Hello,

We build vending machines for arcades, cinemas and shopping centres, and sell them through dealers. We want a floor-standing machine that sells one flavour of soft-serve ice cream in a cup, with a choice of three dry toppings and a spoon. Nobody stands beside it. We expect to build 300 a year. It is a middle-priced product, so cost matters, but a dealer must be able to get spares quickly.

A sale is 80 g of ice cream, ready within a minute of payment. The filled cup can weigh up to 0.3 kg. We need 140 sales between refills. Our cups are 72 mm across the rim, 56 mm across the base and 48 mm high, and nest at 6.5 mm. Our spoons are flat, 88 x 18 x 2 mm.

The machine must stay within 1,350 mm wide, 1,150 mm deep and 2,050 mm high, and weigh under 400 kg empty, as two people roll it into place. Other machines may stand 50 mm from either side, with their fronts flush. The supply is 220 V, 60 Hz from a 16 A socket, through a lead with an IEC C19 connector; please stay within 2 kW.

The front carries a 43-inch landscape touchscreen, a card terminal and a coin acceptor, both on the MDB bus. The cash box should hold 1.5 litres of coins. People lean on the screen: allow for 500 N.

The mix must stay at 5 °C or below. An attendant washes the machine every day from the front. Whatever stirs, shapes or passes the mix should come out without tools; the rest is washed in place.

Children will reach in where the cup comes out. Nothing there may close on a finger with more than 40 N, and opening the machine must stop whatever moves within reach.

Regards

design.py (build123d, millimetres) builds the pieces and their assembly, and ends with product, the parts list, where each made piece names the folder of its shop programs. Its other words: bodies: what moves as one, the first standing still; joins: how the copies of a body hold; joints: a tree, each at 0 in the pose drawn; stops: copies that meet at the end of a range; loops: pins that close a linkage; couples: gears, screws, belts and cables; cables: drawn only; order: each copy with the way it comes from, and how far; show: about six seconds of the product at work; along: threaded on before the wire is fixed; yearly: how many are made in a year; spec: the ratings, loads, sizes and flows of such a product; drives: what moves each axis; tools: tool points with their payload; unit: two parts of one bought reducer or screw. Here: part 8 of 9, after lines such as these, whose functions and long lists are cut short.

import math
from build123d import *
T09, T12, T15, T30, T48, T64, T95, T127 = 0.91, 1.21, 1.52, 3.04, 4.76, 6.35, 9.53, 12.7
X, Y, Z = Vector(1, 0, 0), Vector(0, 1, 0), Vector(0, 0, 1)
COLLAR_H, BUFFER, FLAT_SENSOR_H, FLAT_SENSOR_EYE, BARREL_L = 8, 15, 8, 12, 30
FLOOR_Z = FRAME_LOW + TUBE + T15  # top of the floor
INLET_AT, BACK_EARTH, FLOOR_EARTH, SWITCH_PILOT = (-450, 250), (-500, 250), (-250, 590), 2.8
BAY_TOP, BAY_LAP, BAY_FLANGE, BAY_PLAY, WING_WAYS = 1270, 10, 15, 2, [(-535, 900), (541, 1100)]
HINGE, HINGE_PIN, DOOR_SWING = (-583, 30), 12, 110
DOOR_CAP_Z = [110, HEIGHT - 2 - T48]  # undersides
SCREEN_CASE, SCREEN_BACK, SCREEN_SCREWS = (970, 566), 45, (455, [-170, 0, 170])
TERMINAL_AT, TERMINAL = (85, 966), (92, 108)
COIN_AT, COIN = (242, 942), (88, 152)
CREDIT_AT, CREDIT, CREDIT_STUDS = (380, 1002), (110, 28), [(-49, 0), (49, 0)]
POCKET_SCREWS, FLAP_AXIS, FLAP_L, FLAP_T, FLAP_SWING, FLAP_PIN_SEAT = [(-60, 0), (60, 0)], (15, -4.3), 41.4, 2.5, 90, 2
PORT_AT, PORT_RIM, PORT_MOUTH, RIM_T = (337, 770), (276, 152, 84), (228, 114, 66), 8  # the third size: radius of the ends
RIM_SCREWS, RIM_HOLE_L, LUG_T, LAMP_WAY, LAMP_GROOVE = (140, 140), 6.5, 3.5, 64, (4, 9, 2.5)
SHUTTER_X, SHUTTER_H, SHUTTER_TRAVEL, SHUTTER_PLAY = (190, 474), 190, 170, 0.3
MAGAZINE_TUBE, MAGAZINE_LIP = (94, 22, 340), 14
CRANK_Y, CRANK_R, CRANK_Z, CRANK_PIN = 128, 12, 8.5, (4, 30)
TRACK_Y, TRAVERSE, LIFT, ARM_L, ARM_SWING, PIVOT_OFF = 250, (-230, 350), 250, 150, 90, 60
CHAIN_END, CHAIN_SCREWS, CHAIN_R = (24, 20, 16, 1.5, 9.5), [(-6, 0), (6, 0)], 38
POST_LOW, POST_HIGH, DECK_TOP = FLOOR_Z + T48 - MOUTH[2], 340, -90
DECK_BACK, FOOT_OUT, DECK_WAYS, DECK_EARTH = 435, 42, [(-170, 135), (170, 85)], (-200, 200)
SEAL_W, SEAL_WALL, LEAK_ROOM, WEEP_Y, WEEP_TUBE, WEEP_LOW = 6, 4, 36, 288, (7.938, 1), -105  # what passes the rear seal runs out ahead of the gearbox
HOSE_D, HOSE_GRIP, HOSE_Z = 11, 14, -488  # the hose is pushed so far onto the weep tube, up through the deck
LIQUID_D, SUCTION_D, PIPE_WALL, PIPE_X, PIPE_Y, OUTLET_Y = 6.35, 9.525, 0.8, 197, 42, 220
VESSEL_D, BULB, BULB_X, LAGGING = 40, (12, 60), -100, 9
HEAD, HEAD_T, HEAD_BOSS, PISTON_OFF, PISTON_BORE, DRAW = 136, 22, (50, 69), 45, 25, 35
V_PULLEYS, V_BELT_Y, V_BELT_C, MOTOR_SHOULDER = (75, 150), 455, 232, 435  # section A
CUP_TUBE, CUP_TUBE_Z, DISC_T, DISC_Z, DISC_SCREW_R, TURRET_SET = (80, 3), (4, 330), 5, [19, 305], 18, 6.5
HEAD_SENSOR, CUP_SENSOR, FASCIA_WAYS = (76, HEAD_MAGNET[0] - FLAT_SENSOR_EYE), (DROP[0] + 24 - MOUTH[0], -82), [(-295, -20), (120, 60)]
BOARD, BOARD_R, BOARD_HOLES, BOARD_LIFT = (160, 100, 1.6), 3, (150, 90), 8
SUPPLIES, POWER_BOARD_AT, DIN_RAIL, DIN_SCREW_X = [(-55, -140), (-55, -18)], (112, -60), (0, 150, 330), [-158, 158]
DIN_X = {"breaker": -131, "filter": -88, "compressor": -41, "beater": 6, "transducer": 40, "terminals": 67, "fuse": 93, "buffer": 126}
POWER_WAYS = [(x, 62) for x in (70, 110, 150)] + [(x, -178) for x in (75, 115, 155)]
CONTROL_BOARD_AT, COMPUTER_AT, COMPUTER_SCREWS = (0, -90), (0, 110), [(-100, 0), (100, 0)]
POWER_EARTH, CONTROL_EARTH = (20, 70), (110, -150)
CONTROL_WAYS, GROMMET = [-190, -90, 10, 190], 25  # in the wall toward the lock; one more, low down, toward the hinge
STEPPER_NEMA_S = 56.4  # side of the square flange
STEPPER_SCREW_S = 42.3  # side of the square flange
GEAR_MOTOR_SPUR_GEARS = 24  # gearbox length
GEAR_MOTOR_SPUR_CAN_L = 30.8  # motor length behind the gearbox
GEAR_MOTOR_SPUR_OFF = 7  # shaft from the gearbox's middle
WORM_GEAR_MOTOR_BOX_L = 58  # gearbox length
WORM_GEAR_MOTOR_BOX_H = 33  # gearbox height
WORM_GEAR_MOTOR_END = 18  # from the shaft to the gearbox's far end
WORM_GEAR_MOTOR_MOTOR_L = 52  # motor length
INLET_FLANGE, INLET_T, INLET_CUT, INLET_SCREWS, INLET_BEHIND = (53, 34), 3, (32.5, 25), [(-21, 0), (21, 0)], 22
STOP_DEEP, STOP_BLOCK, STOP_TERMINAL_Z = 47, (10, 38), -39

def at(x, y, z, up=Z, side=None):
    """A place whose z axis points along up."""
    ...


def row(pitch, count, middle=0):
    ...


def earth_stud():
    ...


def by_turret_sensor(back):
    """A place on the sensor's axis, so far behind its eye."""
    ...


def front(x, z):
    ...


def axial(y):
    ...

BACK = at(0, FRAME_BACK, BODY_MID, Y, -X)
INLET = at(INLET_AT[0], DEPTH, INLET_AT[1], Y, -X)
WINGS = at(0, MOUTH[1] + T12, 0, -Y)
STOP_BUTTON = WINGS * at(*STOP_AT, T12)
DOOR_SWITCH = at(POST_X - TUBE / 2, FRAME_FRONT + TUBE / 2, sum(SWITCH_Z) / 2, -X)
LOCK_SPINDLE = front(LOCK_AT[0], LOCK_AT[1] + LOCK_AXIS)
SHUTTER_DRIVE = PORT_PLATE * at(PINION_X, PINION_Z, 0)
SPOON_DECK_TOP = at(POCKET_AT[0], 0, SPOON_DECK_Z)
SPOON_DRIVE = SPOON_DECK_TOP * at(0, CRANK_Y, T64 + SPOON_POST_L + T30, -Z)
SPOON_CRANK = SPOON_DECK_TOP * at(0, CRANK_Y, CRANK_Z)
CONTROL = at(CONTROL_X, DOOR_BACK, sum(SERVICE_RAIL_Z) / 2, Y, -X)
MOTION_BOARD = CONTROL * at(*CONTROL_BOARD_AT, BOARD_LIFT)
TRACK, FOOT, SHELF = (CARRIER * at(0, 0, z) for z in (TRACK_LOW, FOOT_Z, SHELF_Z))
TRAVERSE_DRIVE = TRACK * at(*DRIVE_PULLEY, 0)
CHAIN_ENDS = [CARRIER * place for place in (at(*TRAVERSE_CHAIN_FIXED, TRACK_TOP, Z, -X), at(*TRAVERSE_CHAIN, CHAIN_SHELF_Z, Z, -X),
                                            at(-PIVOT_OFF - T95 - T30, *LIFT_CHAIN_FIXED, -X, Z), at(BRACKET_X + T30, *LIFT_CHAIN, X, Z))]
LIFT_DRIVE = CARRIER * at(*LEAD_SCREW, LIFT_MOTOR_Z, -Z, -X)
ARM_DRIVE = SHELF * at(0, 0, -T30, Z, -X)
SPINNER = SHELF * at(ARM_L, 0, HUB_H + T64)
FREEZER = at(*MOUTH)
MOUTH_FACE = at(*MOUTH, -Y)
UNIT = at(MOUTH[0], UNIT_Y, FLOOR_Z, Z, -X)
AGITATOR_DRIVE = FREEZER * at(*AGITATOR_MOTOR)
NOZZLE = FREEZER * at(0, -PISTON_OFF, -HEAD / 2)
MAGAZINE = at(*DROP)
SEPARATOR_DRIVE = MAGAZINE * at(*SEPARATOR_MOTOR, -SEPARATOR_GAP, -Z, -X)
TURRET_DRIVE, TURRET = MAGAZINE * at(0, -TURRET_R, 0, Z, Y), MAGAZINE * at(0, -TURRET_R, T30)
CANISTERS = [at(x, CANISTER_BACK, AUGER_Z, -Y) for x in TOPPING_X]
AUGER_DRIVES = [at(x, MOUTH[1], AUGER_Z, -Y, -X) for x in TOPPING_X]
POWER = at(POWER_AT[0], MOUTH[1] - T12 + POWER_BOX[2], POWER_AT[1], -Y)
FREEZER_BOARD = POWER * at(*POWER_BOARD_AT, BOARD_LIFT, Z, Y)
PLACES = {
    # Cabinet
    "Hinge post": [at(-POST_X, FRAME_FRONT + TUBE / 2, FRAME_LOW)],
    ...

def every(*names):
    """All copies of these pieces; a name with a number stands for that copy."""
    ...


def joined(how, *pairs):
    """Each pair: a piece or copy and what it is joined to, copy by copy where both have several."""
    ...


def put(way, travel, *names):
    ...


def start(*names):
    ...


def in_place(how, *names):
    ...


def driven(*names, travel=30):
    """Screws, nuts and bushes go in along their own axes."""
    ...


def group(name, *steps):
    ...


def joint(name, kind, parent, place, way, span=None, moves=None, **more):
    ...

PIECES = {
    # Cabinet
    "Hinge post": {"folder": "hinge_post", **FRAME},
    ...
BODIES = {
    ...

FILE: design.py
    "gearbox input": every("Gearbox input", "Gearbox pulley", "Gearbox pulley screw"),
    "beater motor": every("Beater motor shaft", "Motor pulley", "Motor pulley screw"),
    "piston": every("Piston", "Piston ring", "Actuator rod", "Release pin"),
    "separator motor": every("Separator motor shaft", "Separator drive pulley", "Separator drive set screw"),
    "turret": every("Turret motor shaft", "Turret hub", "Turret set screw", "Lower disc", "Disc screw", "Upper disc", "Cup tube"),
    **{f"cup screw {k}": [f"{name}-{k}" for name in ["Screw axle", "Cup screw", "Cup screw pin", "Screw pulley", "Screw set screw"]] for k in (1, 2, 3, 4)},
    **{f"cup stack {k}": [f"{name}-{k}" for name in ["Cup stack"]] for k in (1, 2, 3, 4)},
    **{f"auger {k}": [f"{name}-{k}" for name in ["Auger", "Auger motor shaft"]] for k in (1, 2, 3)},
}
BODIES["cup screw 3"] += every("Separator pulley", "Separator set screw")

SWITCHGEAR = ["Buffer module", "Fuse holder", "Terminals", "Current transducer", "Beater contactor", "Compressor contactor", "Mains filter", "Breaker"]
PAST_HINGE_POST = [[0, -120, 0], [40, 0, 0], [0, -500, 0]]
ORDER = [
    # The cabinet is welded, coated and set on its castors.
    start("Cross rail-1"), put(-X, 60, "Hinge post"), put(X, 60, "Lock post"), put(Y, 60, "Side rail-1", "Side rail-2", "Side rail-7", "Side rail-8"),
    put(Y, 60, "Rear post"), put(Y, 60, "Cross rail-2"), put(Z, 1800, "Floor"), put(-X, 60, "Side rail-3", "Side rail-5"), put(X, 60, "Side rail-4", "Side rail-6"),
    put(Z, 60, "Cross rail-3", "Cross rail-4"), put(-Z, 30, "Castor pad"), put(-Y, 80, "Hinge plate"), put(Z, 30, "Roof"),
    group("left wing", start("Left wing"), *driven("Wing nut")), *[{"put": [wing], "path": [[way, 0, 0], [0, -500, 0]]} for wing, way in (("@left wing", 60), ("Right wing-1", -60))],
    {"put": every("Bay roof"), "path": [[0, -45, 0], [1300, 0, 0]]}, put(-X, 40, "Side panel-1"), put(X, 40, "Side panel-2"),
    put(Z, 30, "Hinge pin"), put(-Y, 30, "Door seal"), put(-X, 30, "Door switch"), *driven("Door switch screw", "Wing grommet"),
    put(-Y, 30, "Stop body", "Stop head"), *driven("Stop nut"), put(Y, 30, "Stop contacts"),
    *[put(-Z, 100, *[f"Castor {part}-{k}" for part in ("plate", "body", "wheel", "foot")]) for k in (1, 2, 3, 4)], *driven("Castor screw", "Floor earth screw", "Floor earth nut"),
    put(Y, 520, "Condenser", "Compressor", "Condenser pipes", "Condenser fan"), *driven("Unit bolt", "Unit nut"),
    # Cylinder and hopper are welded, brazed, leak-tested and foamed.
    group("hopper", start("Hopper floor"), put(Z, 30, "Hopper half-1"), put(Z, 240, "Hopper half-2"), put(-Z, 220, "Standpipe"), put(-Z, 50, "Hopper coil")),
    group("block", start("Barrel"), put(-Y, 20, "Front flange"), put(Y, 200, "Jacket helix"), put(Y, 20, "Rear cover"), put(Y, 320, "Jacket"), put(Z, 20, "Feed neck"),
          put(X, 20, "Inlet socket"), put(-X, 20, "Outlet socket"), put(-Z, 180, "Stem channel"), put(-Z, 50, "Weep tube"), put(Y, 20, "Stem back"), put(Z, 50, "Casing floor"),
          put(Z, 50, "@hopper"), put(X, 40, "Inlet stub"), put(-X, 40, "Outlet stub"), put(-X, 90, "Valve bulb"), put(X, 20, "Expansion valve"), put(-X, 20, "Accumulator"),
          put(-Z, 20, "Upper liquid line", "Suction line"), put(-Z, 60, "Hopper probe"), put(X, 60, "Cylinder probe"), put(-X, 240, "Casing half-1"), put(X, 240, "Casing half-2"),
          put(X, 20, "Capillary coupling"), group("regulator", start("Pressure regulator"), put(-Z, 20, "Hopper return")), put(-X, 20, "@regulator"),
          put(Z, 20, "Casing top"), in_place("poured", "Foam"), *driven("Agitator bush")),
    group("lid", start("Hopper lid"), put(Z, 20, "Lid handle"), put(-Z, 40, "Lid foam"), put(-Z, 20, "Lid liner")),
    group("paddle", start("Agitator paddle"), put(-Z, 40, "Paddle sleeve")),
    group("drip tray", start("Drip tray"), put(-X, 20, "Drip tray end-1"), put(X, 20, "Drip tray end-2")),
    group("agitator", start("Agitator shaft"), put(Z, 40, "Agitator collar"), *driven("Collar set screw")),
    group("agitator drive", start("Agitator bracket"), put(-Z, 30, "Agitator motor", "Agitator motor shaft"), *driven("Agitator motor screw"),
          put(Z, 20, "Agitator drive pulley"), *driven("Agitator drive set screw")),
    group("beater", start("Beater rod"), put(-Y, 90, "Beater spider-2"), put(-Y, 90, "Pusher core"), put(-Y, 90, "Beater pusher"), put(-Y, 30, "Beater spider-1"),
          put(Y, 270, "Beater flight"), put(Y, 60, "Beater spider-3"), put(Y, 220, "Blade bar"), put(Y, 30, "Drive shaft"), put(Y, 70, "Shaft seal"),
          *[put([round(v, 4) for v in place.x_axis.direction], 40, copy) for copy, place in zip(every("Scraper"), PLACES["Scraper"])]),
    group("beater motor", start("Beater motor housing", "Beater motor cowl", "Beater motor shaft"), put(Z, 20, "Motor plate"),
          put(-X, 40, "Motor nut-1", "Motor nut-3"), put(X, 40, "Motor nut-2", "Motor nut-4"), *driven("Motor bolt"), put(Y, 50, "Motor pulley"), *driven("Motor pulley screw")),
    group("head", start("Head"), *driven("Head magnet"), put(Y, 10, "Head gasket"), put(-Z, 20, "Star nozzle"), *driven("Nozzle screw"),
          group("piston", start("Piston"), put(-Z, 60, "Piston ring-1"), put(Z, 100, "Piston ring-2")), put(Z, 180, "@piston")),
    # The cup magazine.
    *[group(f"cup screw {k}", start(f"Screw axle-{k}"), put(Z, 40, f"Cup screw-{k}"), pin, put(-Z, 60, f"Screw pulley-{k}"), put(Y, 20, f"Screw set screw-{k}"))
      for k, pin in enumerate(driven("Cup screw pin"), 1)],
    group("separator", start("Separator plate"), *driven("Lower screw bush"), put(Z, 30, "Separator motor", "Separator motor shaft"), *driven("Separator motor screw"),
          *[put(Z, 50, f"@cup screw {k}") for k in (1, 2, 3, 4)], in_place("wound", "Screw belt"),
          put(-Z, 30, "Separator drive pulley", "Separator pulley"), *driven("Separator drive set screw", "Separator set screw"), in_place("wound", "Separator belt"),
          *driven("Sensor spacer", "Separator sensor", "Separator sensor screw")),
    group("turret", start("Lower disc"), put(Z, 40, "Cup tube"), put(Z, 40, "Upper disc")),
    group("magazine", start("Cup deck"), *driven("Upper screw bush"), put(-Z, 30, "Turret gearbox", "Turret motor", "Turret motor shaft"), *driven("Turret motor screw"),
          put(Z, 20, "Turret sensor"), *driven("Turret sensor screw", "Turret grommet"), put(-Z, 20, "Separator post"), *driven("Separator post screw"), put(-Z, 90, "@separator"), *driven("Separator screw"),
          put(Z, 30, "Turret hub"), *driven("Turret set screw")),
    group("power box", start("Power box"), put(Y, 20, "Freezer board standoff"), put(-Y, 20, "Power grommet"), *driven("Earth screw"), *driven("Earth nut", travel=100), put(-Y, 100, "Supply 24 V", "Supply 12 V"), *driven("Supply screw"),
          group("switchgear", start("DIN rail"), *[put(-X, 340, name) for name in SWITCHGEAR]),
          put(-Y, 100, "@switchgear"), *driven("DIN rail screw"), put(-Y, 100, "Freezer board"), *driven("Freezer board screw"), *driven("Power post", travel=100), *driven("Power post screw")),
    # The freezer is built on its own frame.
    group("freezer", start("Freezer cross rail-1"), put(-X, 40, "Freezer front post-1"), put(X, 40, "Freezer front post-2"), put(-Y, 40, "Freezer cross rail-3"), put(Y, 40, "Freezer side rail"),
          put(Y, 40, "Freezer rear post"), put(Y, 40, "Freezer cross rail-2"), put(Z, 40, "Freezer cross rail-4"), put(-Z, 20, "Freezer foot"), put(Z, 460, "Deck"), put(Y, 20, "Valve bracket"),
          *driven("Deck grommet", "Deck earth screw"), put(Z, 110, "Motor stud"), *driven("Stud top nut"), *driven("Stud lock nut", travel=90),
          put(Z, 750, "@block"), put(-Z, 20, "Solenoid valves"), *driven("Valve screw"), put(-Z, 20, "Lower liquid line"), put(-Z, 20, "Liquid elbow", "Suction elbow"),
          put(X, 60, "Hopper capillary"),
          put(Y, 220, "Gearbox housing", "Gearbox output", "Gearbox input"), *driven("Gearbox bolt", "Gearbox nut"), put(Y, 50, "Gearbox pulley"), *driven("Gearbox pulley screw"),
          *driven("Upper stud nut", "Upper motor pad", travel=90), put(-Z, 40, "@beater motor"), *driven("Lower motor pad", "Lower stud nut"), in_place("wound", "V-belt"),
          put(Z, 290, "@agitator"), put(-Z, 20, "Agitator pulley"), *driven("Agitator set screw"), put(X, 140, "@agitator drive"), *driven("Agitator bracket screw"), in_place("wound", "Agitator belt"),
          group("fascia", start("Fascia"), *driven("Clinch nut")), put(-Y, 20, "Flange spacer"), put(-Y, 30, "@fascia"), *driven("Fascia grommet", "Fascia screw", "Flange screw", "Head stud"), put(-Y, 30, "Splash panel"), *driven("Splash screw", "Hose grommet"),
          *[put(Y, 30, f"Auger motor-{k}", f"Auger motor shaft-{k}") for k in (1, 2, 3)], *driven("Auger motor screw"), put(-Y, 50, "Cup sensor"), *driven("Cup sensor nut", travel=30), put(-Y, 20, "Head sensor"), *driven("Head sensor screw"),
          put(-Y, 20, "Actuator bracket"), *driven("Actuator bracket screw", travel=60), put(-Y, 60, "Actuator case", "Actuator rod"), *driven("Actuator bolt", "Actuator nut", travel=40),
          put(-Y, 110, "Topping shelf"), *driven("Shelf screw"), *[put(-Y, 130, f"Canister-{k}", f"Canister lid-{k}", f"Auger-{k}") for k in (1, 2, 3)], *driven("Canister screw"),
          put(-Y, 300, "@magazine"), *driven("Cup deck screw"), put(Z, 40, "@turret"), *driven("Disc screw", travel=340)),
    put(-Y, 1000, "@freezer"), *driven("Foot bolt", "Foot nut"), in_place("wound", "Suction lagging", "Valve lagging"),
    {"put": ["@power box"], "path": PAST_HINGE_POST}, *driven("Power box screw"), {"put": every("Power lid"), "path": PAST_HINGE_POST}, *driven("Power lid screw"),
    put(-Y, 450, "Waste tub", "Tray arm"), *driven("Drip tray screw"), {"put": ["@drip tray"], "path": [[0, 0, 20], [0, -450, 0]]},
    # What touches the food goes in last and comes out by hand; the head passes under the drawn-in rod.
    put(-Y, 800, "@beater"), {**put(-Y, 450, "@head"), "aside": {"Actuator rod-1": [0, 0, DRAW]}}, *[put(-Y, 30, f"Hand nut-{k}", f"Hand nut insert-{k}") for k in (1, 2, 3, 4)],
    *driven("Release pin", travel=40), put(Z, 290, "Feed tube"), put(Z, 240, "@paddle"), put(Z, 40, "@lid"), put(Z, 340, "Cup stack"),
    # The cup carrier.
    group("pivot", start("Pivot housing"), *[put(Z, 30, f"Pivot inner ring-{k}", f"Pivot outer ring-{k}") for k in (1, 2)]),
    group("holder", start("Cup holder"), put(-Z, 20, "Spinner inner ring", "Spinner outer ring")),
    group("arm", start("Cup arm"), put(-Z, 30, "Spinner motor", "Spinner motor shaft"), put(Z, 20, "Spinner housing"), *driven("Spinner screw"), put(Z, 30, "@holder"), *driven("Holder set screw", travel=40)),
    group("lift motor", start("Column top"), put(Z, 420, "Lift motor caps", "Lift motor stator", "Lead screw"), *driven("Lift motor screw")),
    group("column", start("Column"), put(X, 30, "Lift rail"), *driven("Lift rail screw"), put(-Z, 80, "Lift carriage"), *driven("Lift buffer"), put(X, 20, "Lift sensor"), *driven("Lift sensor screw"),
          put(-Z, 20, "Column foot"), *driven("Column screw", "Lead screw bush"), put(-Z, 20, "Belt clamp"), *driven("Clamp screw")),
    group("traverse motor", start("Traverse motor caps", "Traverse motor stator", "Traverse motor shaft"), put(Z, 30, "Traverse pulley"), *driven("Traverse set screw")),
    group("carrier", start("Track"), put(Z, 20, "Traverse rail"), *driven("Traverse rail screw"), put(-X, 340, "Traverse carriage"), *driven("Traverse buffer"),
          put(Z, 20, "Traverse sensor"), *driven("Traverse sensor screw"), put(-Z, 40, "@traverse motor"), *driven("Traverse motor screw", travel=60), *driven("Traverse motor nut"),
          *driven("Idler washer", "Idler", "Idler axle"),
          put(Z, 40, "@column"), *driven("Foot screw"), in_place("wound", "Traverse belt"), put(-Y, 15, "Belt jaw"), *driven("Jaw screw"),
          group("shelf", start("Lift bracket"), put(Z, 20, "Lift nut"), *driven("Lift nut screw"), put(-Z, 30, "Arm gearbox", "Arm motor", "Arm motor shaft")),
          put(X, 80, "@shelf"), *driven("Bracket screw"),
          put(Z, 80, "@pivot"), *driven("Pivot screw", travel=45), group("hub", start("Arm hub"), put(X, 40, "Arm flag")), put(Z, 50, "@hub"), *driven("Hub set screw"), put(Z, 20, "Arm sensor"), *driven("Arm sensor screw"),
          put(Z, 60, "@arm"), *driven("Arm screw"), put(Z, 420, "@lift motor"), *driven("Column top screw"),
          put(-X, 40, "Chain bracket"), *driven("Chain bracket screw", "Chain end", "Chain screw", travel=20)),
    # The door.
    group("pocket", start("Spoon pocket"), put(-Y, 30, "Spoon flap"), put(X, 120, "Flap pin")),
    group("rim", start("Port rim"), put(Y, 10, "Port lamp")),
    group("port", start("Port plate"), put(Y, 20, "Port box"), put(-X, 20, "Cash tray"), put(Z, 20, "Coin chute"),
          put(X, 40, "Port sensor"), *driven("Port sensor nut", travel=40), put(Y, 40, "Shutter sensor"), *driven("Shutter sensor nut", travel=40), *driven("Shutter buffer"),
          put(Y, 30, "Shutter gearbox", "Shutter motor", "Shutter motor shaft"), *driven("Shutter motor screw"), put(-Y, 30, "Shutter guide"), *driven("Guide screw"),
          group("shutter", start("Shutter"), put(-Y, 20, "Shutter rack"), *driven("Rack screw")), put(Z, 230, "@shutter"), put(-Y, 30, "Shutter pinion"), *driven("Pinion set screw")),
    group("spoon drive", start("Spoon motor plate"), put(Z, 30, "Spoon motor", "Spoon motor shaft"), *driven("Spoon motor screw"),
          group("crank", start("Spoon crank"), put(-Z, 20, "Crank pin")), put(-Z, 20, "@crank"), *driven("Crank set screw")),
    group("spoons", start("Spoon chute"), put(-Y, 80, "Spoon well"), put(-Y, 60, "Spoon hood"), put(Z, 20, "Spoon deck"), put(Z, 20, "Spoon magazine"), put(Y, 100, "Spoon pusher"),
          put(Z, 20, "Pusher guide"), put(Z, 20, "Spoon post"), *driven("Spoon post screw"), put(Z, 60, "@spoon drive"), *driven("Spoon plate screw", "Spoon sensor", "Spoon sensor screw")),
    group("control box", start("Control box"), put(-Y, 20, "Motion board standoff"), *driven("Control grommet", "Door earth screw"), *driven("Door earth nut", travel=60), put(Y, 60, "Motion board", "Computer"), *driven("Motion board screw", "Computer screw"),
          *driven("Control post", travel=60), *driven("Control post screw")),
    group("door", start("Door skin"), put(Y, 70, "Door cap"), put(Y, 70, "Door stile"), put(Y, 70, "Door rail", "Service rail"), put(Y, 30, "Track arm"), put(Y, 40, "Door stop", "Lock plate"), put(Y, 60, "Screen bracket"), put(Y, 50, "Side seal"),
          *driven("Hinge bush"), put(-Y, 60, "Screen case", "Screen glass", "Screen panel"), *driven("Screen screw"),
          put(-Y, 30, "Terminal base", "Terminal shell", "Terminal display", "Terminal slot"), *driven("Terminal screw"),
          put(-Y, 140, "Coin plate", "Coin mechanism"), *driven("Coin screw", "Coin nut"), put(-Y, 40, "Credit case", "Credit lens"), *driven("Credit nut"),
          put(-Y, 130, "Lock housing", "Lock handle", "Lock spindle"), *driven("Lock screw"),
          put(-Y, 70, "@pocket"), *driven("Pocket screw"), put(-Y, 20, "@rim"), put(Y, 70, "Port liner"), *driven("Rim screw"),
          put(Y, 260, "@spoons"), {"put": every("Spoon deck screw"), "path": [[0, 0, 20], [-110, 0, 0], [0, 260, 0]]}, put(Z, 340, "Spoon stack"), put(Y, 260, "@port"), *driven("Port screw"),
          {"put": every("Cash box"), "path": [[0, 0, 16], [0, 220, 0]]}, put(Y, 250, "Port drip tray"),
          put(Y, 30, "@control box"), *driven("Control box screw", travel=60), put(Y, 20, "Control lid"), *driven("Control lid screw"),
          put(Y, 300, "@carrier"), *driven("Track screw", travel=50), *driven("Track nut"), put(Z, 40, "Cup")),
    {"put": ["@door"], "path": [[0, 0, 12], [0, -400, 0]]},
    *[{"put": every(name), "path": [[0, 0, 1685], [14, -12, 0], [80, 0, 0], [0, 1000, 0]]} for name in ("Hinge keeper", "Keeper screw")],
    *[{"put": every(name), "path": [[0, 30, 0], [0, 0, 400], [-80, 0, 0], [0, 900, 0]]} for name in ("Lock tongue", "Tongue washer", "Tongue screw")],
    group("back", start("Back panel"), put(Y, 50, "Mains inlet"), put(-Y, 20, "Intake frame"), *driven("Inlet screw", "Inlet nut", "Back earth screw", "Back earth nut"), put(-Y, 40, "Inlet boot")),
    put(Y, 70, "@back"), *driven("Back screw"), put(Y, 20, "Intake filter"),
]

JOINS = [
    # Frames are MIG welded, skins plug and stitch welded, stainless parts TIG welded.
    *joined("weld", ("Cross rail-1", "Hinge post"), ("Cross rail-1", "Lock post"), ("Cross rail-3", "Hinge post"), ("Cross rail-3", "Lock post"), ("Cross rail-2", "Rear post"), ("Cross rail-4", "Rear post"),
            *[(f"Side rail-{k}", post) for k in (1, 3, 5) for post in ("Hinge post", "Rear post-1")], *[(f"Side rail-{k}", post) for k in (2, 4, 6) for post in ("Lock post", "Rear post-2")],
            *[(f"Side rail-{k}", f"Cross rail-{j}") for k in (7, 8) for j in (1, 2)], ("Floor", "Cross rail-1"), ("Floor", "Cross rail-2"), ("Floor", "Side rail-7"), ("Floor", "Side rail-8"),
            ("Roof", "Cross rail-3"), ("Roof", "Cross rail-4"), ("Side panel-1", "Hinge post"), ("Side panel-2", "Lock post"), ("Side panel", "Rear post"), ("Side panel-1", "Side rail-3"), ("Side panel-2", "Side rail-4"),
            ("Castor pad-1", "Cross rail-1"), ("Castor pad-2", "Cross rail-1"), ("Castor pad-3", "Side rail-1"), ("Castor pad-4", "Side rail-2"), ("Hinge plate-1", "Cross rail-1"), ("Hinge plate-2", "Cross rail-3"),
            ("Hinge pin", "Hinge plate"), *[(wing, part) for wing, k in (("Left wing", 1), ("Right wing", 2)) for part in ("Floor", f"Side rail-{k + 2}", "Bay roof")], ("Bay roof", "Rear post")),
    *joined("weld", ("Door cap", "Door skin"), ("Door stile", "Door skin"), ("Door stile", "Door cap-1"), *[(rail, f"Door stile-{k}") for rail in ("Door rail", "Service rail") for k in (1, 2)], ("Track arm", "Service rail-1"),
            ("Door stop", "Door cap"), ("Lock plate", "Door stile-2"), ("Lock plate", "Door rail-1"), ("Screen bracket", "Door skin"), ("Port box", "Port plate"), ("Cash tray", "Port box"), ("Coin chute", "Cash tray"),
            ("Spoon magazine", "Spoon deck"), ("Spoon chute", "Spoon deck"), ("Spoon well", "Spoon chute"), ("Spoon hood", "Spoon chute")),
    *joined("weld", ("Freezer cross rail-1", "Freezer front post"), ("Freezer cross rail-3", "Freezer front post"), ("Freezer cross rail-2", "Freezer rear post"),
            ("Freezer side rail", "Freezer front post"), ("Freezer side rail", "Freezer rear post"), *[(part, f"Freezer side rail-{k}") for part in ("Freezer cross rail-4", "Deck") for k in (3, 4)],
            ("Valve bracket", "Freezer front post-2"), *[(f"Freezer foot-{k + 1}", post) for k, post in enumerate(every("Freezer front post", "Freezer rear post"))]),
    *joined("weld", ("Front flange", "Barrel"), ("Jacket helix", "Barrel"), ("Rear cover", "Barrel"), ("Jacket", "Front flange"), ("Jacket", "Rear cover"), ("Feed neck", "Rear cover"), ("Feed neck", "Hopper floor"),
            ("Hopper half", "Hopper floor"), ("Hopper half-1", "Hopper half-2"), ("Standpipe", "Hopper floor"),
            ("Inlet socket", "Jacket"), ("Outlet socket", "Jacket"), ("Weep tube", "Rear cover"),
            ("Stem channel", "Front flange"), ("Stem back", "Stem channel"), ("Casing floor", "Stem channel"), ("Casing half", "Casing floor"), ("Casing half-1", "Casing half-2"), ("Casing top", "Casing half"), ("Casing top", "Hopper half"),
            ("Lid handle", "Hopper lid"), ("Paddle sleeve", "Agitator paddle"), ("Drip tray end", "Drip tray"),
            ("Beater spider", "Beater rod"), ("Drive shaft", "Beater rod"), ("Pusher core", "Beater spider-1"), ("Pusher core", "Beater spider-2"), ("Beater pusher", "Pusher core"),
            *[(part, f"Beater spider-{k}") for part in ("Beater flight", "Blade bar") for k in (2, 3)]),
    *joined("solder", ("Hopper coil", "Hopper floor"), ("Inlet stub", "Inlet socket"), ("Outlet stub", "Outlet socket"), ("Inlet stub", "Expansion valve"), ("Outlet stub", "Accumulator"), ("Upper liquid line", "Expansion valve"),
            ("Upper liquid line", "Solenoid valves"), ("Lower liquid line", "Solenoid valves"), ("Lower liquid line", "Liquid elbow"), ("Suction line", "Accumulator"), ("Suction line", "Suction elbow"),
            ("Liquid elbow", "Condenser pipes"), ("Suction elbow", "Condenser pipes"), ("Hopper capillary", "Solenoid valves"), ("Hopper capillary", "Capillary coupling"), ("Capillary coupling", "Hopper coil"),
            ("Pressure regulator", "Hopper coil"), ("Hopper return", "Pressure regulator"), ("Hopper return", "Accumulator")),
    # The foam sticks where it is poured; the probes are bedded in food-grade silicone, and the cup tubes are solvent-cemented
    *joined("glue", ("Intake frame", "Back panel"), ("Door seal-1", "Cross rail-1"), ("Door seal-2", "Cross rail-3"), ("Side seal-1", "Door stile-2"), ("Side seal-2", "Door stile-1"), ("Port lamp", "Port rim"), ("Foam", "Hopper floor"), ("Hopper probe", "Hopper floor"), ("Cylinder probe", "Rear cover"),
            ("Pivot inner ring", "Arm hub"), ("Lid foam", "Hopper lid"), ("Lid liner", "Lid foam"), ("Suction lagging", "Accumulator"), ("Valve lagging", "Expansion valve"), ("Screen glass", "Screen case"), ("Screen panel", "Screen case"), ("Cup tube", "Lower disc"), ("Cup tube", "Upper disc")),
    *joined("press", ("Clinch nut", "Fascia"), ("Wing nut", "Left wing"), ("Inlet boot", "Mains inlet"), ("Arm flag", "Arm hub"), ("Crank pin", "Spoon crank"), ("Hinge bush", "Door cap"), ("Flap pin", "Spoon pocket"), ("Lead screw bush", "Column foot"), ("Agitator bush", "Standpipe"), ("Shaft seal", "Drive shaft"), ("Cup screw pin", "Screw axle"),
            ("Pivot outer ring", "Pivot housing"), ("Spinner outer ring", "Spinner housing"), ("Spinner inner ring", "Cup holder"),
            ("Upper screw bush", "Cup deck"), ("Lower screw bush", "Separator plate"), ("Motion board standoff", "Control box"), ("Freezer board standoff", "Power box")),
    *joined("snap", ("Release pin", "Piston"), ("Scraper", "Blade bar"), ("Power grommet", "Power box"), *zip(every("Wing grommet"), ("Left wing", "Right wing")), ("Control grommet", "Control box"), ("Fascia grommet", "Fascia"), ("Hose grommet", "Splash panel"), ("Deck grommet", "Deck"), ("Turret grommet", "Cup deck")),
    *joined("clamp", ("Valve bulb", "Outlet stub"), *[(name, "DIN rail") for name in SWITCHGEAR]),
    *joined("magnet", ("Port drip tray", "Track arm-2"), ("Intake filter", "Back panel")),
    *joined("rests", ("Lid liner", "Hopper half"), ("Drip tray", "Tray arm"), ("Cash box", "Cash tray"), ("Feed tube", "Rear cover"), ("Agitator paddle", "Agitator shaft"), ("Waste tub", "Floor"), ("Cup", "Cup holder")),
]

JOINTS = [
    joint("door", "hinge", "frame", at(*HINGE, DOOR_CAP_Z[0]), -Z, (0, DOOR_SWING), after={"lock": 90}),
    joint("lock", "hinge", "door", LOCK_SPINDLE, -Y, (0, 90), holds_by=["Lock handle-1", "Lock housing-1"]),
    joint("flap", "hinge", "door", PLACES["Spoon flap"][0], X, (0, FLAP_SWING), holds_by="hand"),
    joint("shutter", "slide", "door", PLACES["Shutter"][0], -Z, (0, SHUTTER_TRAVEL)),
    joint("pinion", "hinge", "door", SHUTTER_DRIVE, Y),
    joint("spoon crank", "hinge", "door", SPOON_CRANK, Z),
    joint("spoon pusher", "slide", "door", SPOON_DECK_TOP * at(0, CRANK_Y - CRANK_R, 0), Y, (0, 2 * CRANK_R)),
    joint("spoon stack", "slide", "door", PLACES["Spoon stack"][0], Z, (0, MAGAZINE_TUBE[2]), comes_out=True, lifts_off=True),
    joint("traverse", "slide", "door", PLACES["Traverse carriage"][0], X, TRAVERSE, "carriage"),
    joint("traverse pulley", "hinge", "door", TRAVERSE_DRIVE, Z),
    joint("idler", "hinge", "door", PLACES["Idler"][0], Z),
    joint("lift", "slide", "carriage", PLACES["Lift carriage"][0], Z, (0, LIFT)),
    joint("lead screw", "hinge", "carriage", LIFT_DRIVE, Z),
    joint("arm", "hinge", "lift", SHELF, Z, (-ARM_SWING, ARM_SWING)),
    joint("spinner", "hinge", "arm", SPINNER, Z),
    joint("beater", "hinge", "frame", FREEZER, Y),
    joint("gearbox input", "hinge", "frame", axial(V_BELT_Y), Y),
    joint("beater motor", "hinge", "frame", PLACES["Motor pulley"][0], Y),
    joint("draw", "slide", "frame", NOZZLE, Z, (0, DRAW), "piston"),
    joint("agitator", "hinge", "frame", PLACES["Agitator shaft"][0], Z),
    joint("agitator motor", "hinge", "frame", AGITATOR_DRIVE, Z),
    joint("separator motor", "hinge", "frame", SEPARATOR_DRIVE, Z),
    *[joint(f"cup screw {k + 1}", "hinge", "frame", place, Z) for k, place in enumerate(PLACES["Cup screw"])],
    joint("turret", "hinge", "frame", TURRET, Z),
    *[joint(f"cup stack {k + 1}", "slide", "turret", place, Z, (0, CUP_TUBE_Z[1]), comes_out=True, lifts_off=True) for k, place in enumerate(PLACES["Cup stack"])],
    *[joint(f"auger {k + 1}", "hinge", "frame", place, Y) for k, place in enumerate(CANISTERS)],
    joint("fan", "hinge", "frame", UNIT * at(0, -130, 175), Y),  # the condensing unit's own motor turns it whenever the compressor runs
]


# The plugs stand in two rows along each board's long edges
PLUG_ROW = 41
FREEZER_PLUGS = {name: (x, s * PLUG_ROW) for s, names in (
    (1, ["supply", "door switch", "door", "beater coil", "compressor coil", "valves", "turret", "separator", "draw"]),
    (-1, ["auger 3", "auger 2", "auger 1", "agitator", "head switch", "cylinder probe", "hopper probe", "cup sensor", "separator sensor", "turret sensor"])) for name, x in zip(names, row(126 / (len(names) - 1), len(names)))}
FREEZER_PLUGS["stop button"] = (-47, 18)
MOTION_PLUGS = {name: (x, s * PLUG_ROW) for s, names in (
    (1, ["lift sensor", "arm sensor", "traverse sensor", "shut sensor", "open sensor", "port sensor", "finger sensor", "spoon sensor", "computer"]),
    (-1, ["traverse", "lift", "arm", "spinner", "shutter", "spoon", "lamp", "supply"])) for name, x in zip(names, row(122.5 / (len(names) - 1), len(names)))}


def via(place, *points):
    return [(place * Pos(*p)).position for p in points]


def cable(d, colour, *legs):
    """Each leg is a body and the corners of the cable's way on it; between two legs the cable hangs free."""
    through = []
    for body, corners in legs:
        corners = [Vector(p) for p in corners]
        ways = [(b - a).normalized() for a, b in zip(corners, corners[1:])]
        marks = [(corners[0], ways[0])]
        for before, corner, after, way_in, way_out in zip(corners, corners[1:], corners[2:], ways, ways[1:]):
            r = min(4 * d, 0.49 * (corner - before).length, 0.49 * (after - corner).length)
            marks += [(corner - way_in * r, way_in), (corner + way_out * r, way_out)]
        through += [[body, [round(v, 2) for v in p], [round(v, 3) for v in way]] for p, way in marks + [(corners[-1], ways[-1])]]
    return {"d": d, "finish": colour, "through": through}


def lane(k, *corners):
    """Up to seven leads share a way side by side, whichever axis it runs along."""
    a, b = [(0, 0), (4, 0), (-4, 0), (0, 4), (0, -4), (4, -4), (-4, 4)][k]
    return [Vector(p) + (a, b, -a - b) for p in corners]


def plug(board, plugs, name, rise=34, pin=0):
    """Down onto a board's plug, or onto the pin that lies so far from its middle."""
    x, y = plugs[name]
    return via(board, (x + pin, y, rise), (x + pin, y, BOARD[2]))


def to_freezer(name, way, k, *corners):
    """From a device through a grommet of the power box to its plug."""
    d = 4 if name in ("draw", "agitator", "turret", "separator", "valves") or "auger" in name else 3
    inside = lane(k, *via(POWER, (*POWER_WAYS[way], -45), (*POWER_WAYS[way], 45))) + plug(FREEZER_BOARD, FREEZER_PLUGS, name)
    return cable(d, MOTOR_LEAD if d == 4 else SIGNAL_LEAD, ("frame", [*corners, *inside]))


def to_motion(name, way, k, pin=0):
    """Through a grommet of the control box to a plug."""
    return lane(k, *via(CONTROL, (-185, CONTROL_WAYS[way], 25), (-110, CONTROL_WAYS[way], 25))) + plug(MOTION_BOARD, MOTION_PLUGS, name, 26, pin)


def spur_lead(place, out=25):
    back = -GEAR_MOTOR_SPUR_GEARS - GEAR_MOTOR_SPUR_CAN_L - 2.5
    return via(place, (0, -GEAR_MOTOR_SPUR_OFF, back), (0, -GEAR_MOTOR_SPUR_OFF, back - out))


def worm_lead(place, out=25):
    back = WORM_GEAR_MOTOR_END - WORM_GEAR_MOTOR_BOX_L - WORM_GEAR_MOTOR_MOTOR_L - 2.4
    return via(place, (back, 0, -WORM_GEAR_MOTOR_BOX_H / 2), (back - out, 0, -WORM_GEAR_MOTOR_BOX_H / 2))


def flat_lead(name, out=20):
    return via(PLACES[name][0], (-8, 0, FLAT_SENSOR_H / 2), (-8 - out, 0, FLAT_SENSOR_H / 2))


def barrel_lead(place, out=20):
    return via(place, (0, 0, -BARREL_L - 4), (0, 0, -BARREL_L - 4 - out))

def terminal(device, s, rise=78):
    """Down onto a terminal of the switchgear: s is 1 on its upper shoulder and -1 on its lower."""
    out, top = {"breaker": (33, 50), "filter": (30, 34), "compressor": (27, 54), "beater": (40, 54), "transducer": (32, 38), "terminals": (17, 26), "fuse": (32, 38), "buffer": (32, 38)}[device]
    return via(POWER, (DIN_X[device], DIN_RAIL[1] + s * out, rise + 6), (DIN_X[device], DIN_RAIL[1] + s * out, T12 + top))


def supply_end(k, across):
    x, y = SUPPLIES[k]
    return via(POWER, (x + 99, y + across, 62), (x + 99, y + across, T12 + 21))


def earth_end(dx, dy, rise):
    """Down to the earth stud of the power box."""
    return via(POWER * Pos(*POWER_EARTH), (dx, dy, rise), (0.9 * dx, 0.9 * dy, T12 + 2))


def through_power(way, dx, dy, *depths):
    """Through a grommet of the power box, off its middle."""
    x, y = POWER_WAYS[way]
    return via(POWER, *[(x + dx, y + dy, z) for z in depths])


def wire(d, colour, first, second):
    """A lead inside the power box, from one end up and over to the other."""
    return cable(d, colour, ("frame", first[::-1] + second))


MAINS_LEAD, MOTOR_LEAD, SIGNAL_LEAD, EARTH_LEAD = "black rubber", "grey plastic", "blue plastic", "green plastic"
LEFT_FASCIA, RIGHT_FASCIA = (via(MOUTH_FACE, (*p, 30), (*p, -35)) for p in FASCIA_WAYS)
LEFT_DECK, RIGHT_DECK = (via(FREEZER, (*p, DECK_TOP + 35), (*p, DECK_TOP - 54)) for p in DECK_WAYS)
LEFT_DOWN = [(-235, 580, 930), *LEFT_DECK]
RIGHT_DOWN = [(215, 530, 985), *RIGHT_DECK]
BESIDE_TRACK = [(-195, 122, 445)]
# The port's sensor leads go round the port plate and along the inside of the skin, clear of the arm and its cup.
ALONG_SKIN = [(525, 18, 843), (-150, 18, 843), (-150, 18, 645), (-150, 77.3, 645)]
LEFT_WING, RIGHT_WING = (via(WINGS, (*p, -115), (*p, 255)) for p in WING_WAYS)
HINGE_FRAME = [(-535, 579, 442), *LEFT_WING, (-505, 135, 900), (-505, 135, 460)]  # from here the leads hang in a loop to the door
HINGE_DOOR = [(-553, 83, 400), *via(CONTROL, (173, CONTROL_WAYS[0], 25), (115, CONTROL_WAYS[0], 25))]
SUPPLY_LEAD_D, SUPPLY_LANE = 6.3, Vector(3.3, -3.3, 3.3)  # 2 x 1.5 mm2 for 12 V, 4 x 0.75 mm2 for 24 V with the bus
TO_COMPUTER = via(CONTROL, (-185, CONTROL_WAYS[3], 25), (-118, CONTROL_WAYS[3], 25))


def through_end(k, lead=None, way=1):
    """Through a chain's end, toward the chain or away from it: a lead in its lane, or the chain itself from the end's mouth."""
    long, middle = CHAIN_END[0] / 2, CHAIN_END[4]
    corners = via(CHAIN_ENDS[k], (long - 1, 0, middle), (long + 10, 0, middle)) if lead is None else lane(lead, *via(CHAIN_ENDS[k], (-long - 18, 0, middle), (long + 10, 0, middle)))
    return corners[::way]


def carried(name, k, *legs):
    """From the carrier through its chains to the motion board."""
    d = 3 if "sensor" in name else 4
    *moving, (body, corners) = legs
    if body == "lift":
        moving, corners = [*moving, (body, corners + through_end(3, k))], through_end(2, k, -1)
    down, up = (through_end(end, k)[0] for end in (2, 1))
    turn = [Vector(down.X, down.Y, up.Z), Vector(down.X, up.Y + 28, up.Z), Vector(up.X, up.Y + 28, up.Z)]
    back = through_end(0, k, -1)
    return cable(d, MOTOR_LEAD if d == 4 else SIGNAL_LEAD, *moving, ("carriage", corners + turn + through_end(1, k)),
                 ("door", back + [back[-1] - Y * 28] + lane(k, *BESIDE_TRACK) + to_motion(name, 0, k)))


def beside_strap(side, *corners):
    """Over the hinge a supply lead runs on each side of the earth strap."""
    return [Vector(p) + SUPPLY_LANE * side for p in corners]


def to_computer(k, *corners, d=4):
    x, y = COMPUTER_AT[0] - 90, COMPUTER_AT[1] + 14 * k - 20
    return cable(d, MOTOR_LEAD, ("door", [*corners, *lane(k, (-195, 100, 930), *TO_COMPUTER), *via(CONTROL, (x - 7.5 * d, y, 15), (x, y, 15))]))


# Mains, 220 V 60 Hz, 11 A at most: 16 A inlet, breaker, filter, terminals; from there the compressor's contactor (755 W with its fan; the pressure switch lies in its
#   supply), the beater's contactor with overload and current transducer (0.75 kW), and both power supplies. The inlet's earth goes to the power box's stud, and from there
#   to the terminals (supplies and both motors), deck, door and floor, and from the floor to the back. The studs sit on masked spots, under serrated nuts.
# 24 V 8.8 A, with the buffer module across it: freezer board. Its switches feed two valve coils and the compressor's contactor; it reads both probes and its own supply.
# 24 V behind the stop button, which cuts every drive: the beater contactor's coil, through the head's reed switch, and the bridge of the draw actuator (2 A).
#   When the door opens or the mains fail the board shuts the valve at once: that takes 67 J of the buffer's 200.
# 24 V behind the door switch too: the freezer board's switches for agitator, separator, turret and three augers (1.5 A each at stall), the cup sensor and two home sensors,
#   and over the hinge the motion board. There two choppers feed the traverse (2 A) and lift (1.5 A) steppers, three bridges the arm, spinner and shutter, two switches the lamp and
#   the spoon motor; it reads the arm's encoder, four home sensors, two limit sensors and the port's cup and finger sensors. With the door open the beater's belt stays shut in the machine bay.
# 12 V 17 A, fused at 10 A: over the hinge to the computer, and from it the screen (5 A) and the credit display. RS-485 links it with both boards.
#   Card terminal and coin acceptor hang on its MDB port, whose 24 V (0.5 A) comes from the motion board in the same lead as the bus.
CABLES = [
    cable(8, MAINS_LEAD, ("frame", [*via(INLET, (0, -4, -INLET_BEHIND)), (-450, 612, 246), (-450, 612, 442), *through_power(3, -4.5, 0, -78, 76), *terminal("breaker", -1)])),
    cable(3, EARTH_LEAD, ("frame", [*via(INLET, (0, 4, -INLET_BEHIND)), (-450, 624, 254), (-450, 624, 448), *through_power(3, 0, 6, -90, 70), *earth_end(-4, -4, 70)])),
    cable(3, EARTH_LEAD, ("frame", [*via(BACK * Pos(*earth_stud()), (7, 0, -1), (7, 0, -70)), (-507, 900, 150), (FLOOR_EARTH[0] - 7, FLOOR_EARTH[1], 150), (FLOOR_EARTH[0] - 7, FLOOR_EARTH[1], FLOOR_Z + 1)])),
    wire(5, MAINS_LEAD, terminal("breaker", 1), terminal("filter", 1)),
    wire(5, MAINS_LEAD, terminal("filter", -1), terminal("terminals", -1)),
    *[wire(5, MAINS_LEAD, terminal("terminals", 1), terminal(device, 1)) for device in ("compressor", "beater")],
    *[wire(4, MAINS_LEAD, terminal("terminals", -1, 60), supply_end(k, -40)) for k in (0, 1)],
    wire(3, EARTH_LEAD, terminal("terminals", -1, 60), earth_end(-5.5, 0, 66)),
    cable(3, EARTH_LEAD, ("frame", earth_end(5.5, 0, 50)[::-1] + through_power(0, 0, 6, 50, -111) + via(FREEZER * Pos(*DECK_EARTH), (-5.7, 0, DECK_TOP - 70), (-5.7, 0, DECK_TOP - T48)))),
    cable(3, EARTH_LEAD, ("frame", earth_end(4, -4, 60)[::-1] + through_power(3, 0, -6, 60, -56) + [(FLOOR_EARTH[0] + 7, FLOOR_EARTH[1], 380), (FLOOR_EARTH[0] + 7, FLOOR_EARTH[1], FLOOR_Z + 1)])),
    *[wire(3, "brown plastic", terminal(device, 1, 73), terminal("transducer", 1, 73)) for device in ("terminals", "beater")],  # the beater's live core
    wire(3, SIGNAL_LEAD, terminal("transducer", -1, 66), plug(FREEZER_BOARD, FREEZER_PLUGS, "beater coil", 62, 3)),
    wire(SUPPLY_LEAD_D, "yellow plastic", supply_end(1, 15), terminal("fuse", -1, 80)),
    wire(4, "red plastic", supply_end(0, 15), plug(FREEZER_BOARD, FREEZER_PLUGS, "supply", 54)),
    wire(4, "red plastic", supply_end(0, 30), terminal("buffer", -1, 64)),
    *[wire(3, SIGNAL_LEAD, terminal(device, -1), plug(FREEZER_BOARD, FREEZER_PLUGS, device + " coil", 70)) for device in ("compressor", "beater")],
    cable(8, MAINS_LEAD, ("frame", [*terminal("beater", -1)[::-1], *through_power(0, 0, 0, 76, -273), (-112, 807, 625), (11, 807, 625)])),
    cable(8, MAINS_LEAD, ("frame", [*terminal("compressor", -1)[::-1], *through_power(3, 4.5, 0, 76, -30), (60, 540, 442), (60, 540, 300), (60, 671, 300)])),
    to_freezer("draw", 2, 0, *via(NOZZLE, (26, 0, 275), (26, 0, 235)), (180, 412, 1089), *RIGHT_FASCIA, *RIGHT_DOWN),
    to_freezer("head switch", 2, 1, *flat_lead("Head sensor"), (180, 412, 934), *lane(1, *RIGHT_FASCIA, *RIGHT_DOWN)),
    to_freezer("agitator", 2, 2, *spur_lead(AGITATOR_DRIVE), *lane(2, *RIGHT_DECK)),
    to_freezer("cylinder probe", 2, 3, *via(PLACES["Cylinder probe"][0], (0, 0, 42), (0, 0, 70)), (166, 545, 920), *lane(3, *RIGHT_DECK)),
    *[to_freezer(f"auger {k + 1}", 2, 4 + k, *spur_lead(place), *lane(4 + k, (300, 530, 920), *RIGHT_DECK)) for k, place in enumerate(AUGER_DRIVES)],
    to_freezer("separator", 1, 0, spur_lead(SEPARATOR_DRIVE, 2)[1], (-276, 380, 976), (-276, 430, 930), (-235, 432, 930), *LEFT_FASCIA[1:], *LEFT_DOWN),
    to_freezer("separator sensor", 1, 1, *flat_lead("Separator sensor"), (-194, 425, 880), (-280, 425, 880), (-280, 425, 926), (-231, 428, 926), *lane(1, *LEFT_FASCIA[1:], *LEFT_DOWN)),
    to_freezer("turret", 1, 2, *worm_lead(TURRET_DRIVE), (-285, 168, 970), (-285, 428, 934), (-239, 430, 934), *lane(2, *LEFT_FASCIA[1:], *LEFT_DOWN)),
    to_freezer("turret sensor", 1, 3, *flat_lead("Turret sensor", 16), *via(MAGAZINE, (*by_turret_sensor(FLAT_SENSOR_EYE + 24), -25)), (-290, 300, 962), (-290, 430, 926), (-235, 432, 926),
               *lane(3, *LEFT_FASCIA[1:], *LEFT_DOWN)),
    to_freezer("cup sensor", 1, 4, *barrel_lead(PLACES["Cup sensor"][0], 30), (-106, 540, 899), *lane(4, *LEFT_DECK)),
    to_freezer("hopper probe", 1, 5, *via(PLACES["Hopper probe"][0], (0, 0, -34), (0, 0, -80)), *lane(5, *LEFT_DECK)),
    to_freezer("valves", 1, 6, *via(PLACES["Solenoid valves"][0], (0, 50, 0), (0, 80, 0)), (200, 567, 780)),
    *[to_freezer("door switch", 4, k, *via(DOOR_SWITCH, (14, dy, 8), (40, dy, 8)), *lane(k, (541, 150, 1100), *RIGHT_WING[::-1], (541, 560, 526), (-285, 579, 526))) for k, dy in ((1, -4), (2, 4))],
    # The stop button's two contacts lie in series.
    *[to_freezer("stop button", 5, k, *via(STOP_BUTTON, (x, -14, STOP_TERMINAL_Z), (x, -70, STOP_TERMINAL_Z)), *lane(k, (-450, 590, 880), (-245, 600, 480))) for k, x in ((1, 5), (2, -5))],
    cable(1.6, SIGNAL_LEAD, ("frame", via(STOP_BUTTON, *[(x, y, STOP_TERMINAL_Z) for x, y in ((-5, 14), (-5, 32), (5, 32), (5, 14))]))),
    # Over the hinge: 24 V with the bus, 12 V, and the earth strap.
    cable(SUPPLY_LEAD_D, "red plastic", ("frame", plug(FREEZER_BOARD, FREEZER_PLUGS, "door", 44)[::-1] + beside_strap(1, *via(POWER, (*POWER_WAYS[4], 50), (*POWER_WAYS[4], -45)), *HINGE_FRAME)),
          ("door", beside_strap(1, *HINGE_DOOR) + via(CONTROL, (74, -145, 46)) + plug(MOTION_BOARD, MOTION_PLUGS, "supply", 24))),
    cable(SUPPLY_LEAD_D, "yellow plastic", ("frame", terminal("fuse", 1)[::-1] + beside_strap(-1, *via(POWER, (*POWER_WAYS[4], 62), (*POWER_WAYS[4], -45)), *HINGE_FRAME)),
          ("door", beside_strap(-1, *HINGE_DOOR) + via(CONTROL, (134, COMPUTER_AT[1] + 30, 15), (COMPUTER_AT[0] + 90, COMPUTER_AT[1] + 30, 15)))),
    cable(3, EARTH_LEAD, ("frame", earth_end(0, -5.5, 55)[::-1] + via(POWER, (*POWER_WAYS[4], 55), (*POWER_WAYS[4], -45)) + HINGE_FRAME),
          ("door", HINGE_DOOR + via(CONTROL, (CONTROL_EARTH[0], CONTROL_EARTH[1] - 5.5, 25), (CONTROL_EARTH[0], CONTROL_EARTH[1] - 5.5, T12)))),
    cable(4, SIGNAL_LEAD, ("door", plug(MOTION_BOARD, MOTION_PLUGS, "computer", 26)[::-1] + via(CONTROL, (60, 10, 15), (60, COMPUTER_AT[1] - 60, 15)))),
    to_computer(0, (-195, SCREEN_BACK, 1150), (-195, 100, 1150), d=SUPPLY_LEAD_D),
    to_computer(1, *via(front(*TERMINAL_AT), (0, 0, -10), (0, 0, -45)), (-140, 45, 966)),
    to_computer(2, *via(front(*COIN_AT), (-22, 0, -40)), (-140, 40, 942)),
    to_computer(3, *via(front(*CREDIT_AT), (0, 0, -24), (0, 0, -60), (0, 26, -60)), (-120, 60, 1028)),
    cable(4, MOTOR_LEAD, ("door", via(TRAVERSE_DRIVE, (0, -STEPPER_NEMA_S / 2, -50), (0, -79, -50)) + lane(5, (-260, 130, 368), (-260, 126, 445), *BESIDE_TRACK) + to_motion("traverse", 0, 5))),
    cable(3, SIGNAL_LEAD, ("door", flat_lead("Traverse sensor") + [(-296, 305, 434), (-262, 305, 336)] + lane(6, (-260, 122, 340), (-260, 122, 445), *BESIDE_TRACK) + to_motion("traverse sensor", 0, 6))),
    cable(4, MOTOR_LEAD, ("door", worm_lead(SHUTTER_DRIVE) + [(0, 66, 645)] + to_motion("shutter", 2, 0))),
    *[cable(3, SIGNAL_LEAD, ("door", [*lead, *lane(k, (525, lead[1].Y, lead[1].Z), (525, lead[1].Y, 843), *ALONG_SKIN), *to_motion(name, 2, k)]))
      for k, (name, place) in enumerate(zip(("shut sensor", "open sensor", "port sensor", "finger sensor"), PLACES["Shutter sensor"] + PLACES["Port sensor"]), 1) for lead in [barrel_lead(place, 12)]],
    cable(4, MOTOR_LEAD, ("door", spur_lead(SPOON_DRIVE) + lane(5, (20, 139, 992), (20, 66, 992), (20, 66, 645)) + to_motion("spoon", 2, 5))),
    cable(3, SIGNAL_LEAD, ("door", flat_lead("Spoon sensor", 60) + lane(6, (24, 62, 874), (24, 62, 645)) + to_motion("spoon sensor", 2, 6))),
    *[cable(1.6, colour, ("door", via(front(*PORT_AT), (s, LAMP_WAY, 0.5), (s, LAMP_WAY, -22), (-60, LAMP_WAY + 8 + s, -28)) + [(-140 + s, 28, 843 + s), (-140 + s, 28, 549), (-140 + s, 73, 549)] + to_motion("lamp", 1, k, 1.25 * s)))
      for s, k, colour in ((1, 4, "red plastic"), (-1, 5, SIGNAL_LEAD))],
    cable(14, "black plastic", ("carriage", through_end(1)), ("door", through_end(0, way=-1))),
    cable(12, "black plastic", ("lift", through_end(3)), ("carriage", through_end(2, way=-1))),
    carried("lift", 3, ("carriage", via(LIFT_DRIVE, (0, -STEPPER_SCREW_S / 2, -42.6), (0, -50, -42.6)) + [(-86, 235, 901), (-86, 235, 560)])),
    carried("lift sensor", 4, ("carriage", flat_lead("Lift sensor", 14) + [(-56, 185, 513), (-56, 185, 560), (-82, 185, 560)])),
    carried("arm", 0, ("lift", worm_lead(ARM_DRIVE, 12) + [(106.4, 205, 492), (-31.5, 205, 492)])),
    carried("arm sensor", 1, ("lift", flat_lead("Arm sensor", 32) + [(52, 276, 520), (52, 205, 520), (52, 205, 488), (-27.5, 205, 488)])),
    # The spinner's lead leaves the arm on its axis, where the swing only twists it.
    carried("spinner", 2, ("arm", spur_lead(PLACES["Spinner motor"][0], 12) + via(SHELF, (117, 0, -31), (117, 0, 20), (90, 0, 20), (90, 0, 56), (0, 0, 56), (0, 0, 76))),
            ("lift", via(SHELF, (0, 0, 96), (0, 0, 112), (-31, -27, 112), (-31, -27, -16), (-35.5, -45, -16)))),
    # No leads: the capillary that joins the expansion valve to its bulb, and the hose from the rear seal's weep tube to the drip tray.
    cable(1.5, "copper", ("frame", via(FREEZER, (PIPE_X, PIPE_Y, 30), (PIPE_X, PIPE_Y, 68), (PIPE_X, 312, 68), (BULB_X + 8, 312, 68), (BULB_X + 8, OUTLET_Y, 68), (BULB_X + 8, OUTLET_Y, 11), (BULB_X, OUTLET_Y, 11)))),
    cable(HOSE_D, "clear", ("frame", via(FREEZER, (0, WEEP_Y, WEEP_LOW + HOSE_GRIP), (0, WEEP_Y, -119), (0, WEEP_Y - 20, -139), (0, 60, -145), (0, 60, HOSE_Z), (0, -25, HOSE_Z)))),
]

product = {
    "name": "Soft-serve ice cream vending machine",
    "yearly": 300,
    "pieces": PIECES,
    "bodies": BODIES,
    "joins": JOINS,
    "joints": JOINTS,
    "stops": [
        {"joint": "door", "at": 0, "between": ["Door cap-1", "Door seal-1"]},
        {"joint": "door", "at": DOOR_SWING, "between": ["Door stop-1", "Hinge plate-1"]},
        {"joint": "flap", "at": 0, "between": ["Spoon flap-1", "Spoon pocket-1"]},
        {"joint": "flap", "at": FLAP_SWING, "between": ["Spoon flap-1", "Spoon hood-1"]},
        {"joint": "shutter", "at": 0, "between": ["Shutter-1", "Service rail-2"]},
        {"joint": "shutter", "at": SHUTTER_TRAVEL, "between": ["Shutter-1", "Shutter buffer-1"]},
        *[{"joint": "traverse", "at": end, "between": ["Traverse carriage-1", stop]} for end, stop in zip(TRAVERSE, every("Traverse buffer"))],
        *[{"joint": "lift", "at": end, "between": ["Lift carriage-1", stop]} for end, stop in zip((0, LIFT), every("Lift buffer"))],
        {"joint": "draw", "at": 0, "between": ["Piston-1", "Star nozzle-1"]},
        {"joint": "draw", "at": DRAW, "between": ["Actuator rod-1", "Actuator case-1"]},
    ],
    "loops": [{"between": ["spoon pusher", "spoon crank"], "type": "slot", "at": list((SPOON_DECK_TOP * at(0, CRANK_Y - CRANK_R, T15 / 2)).position), "axis": list(Z), "along": list(X)}],
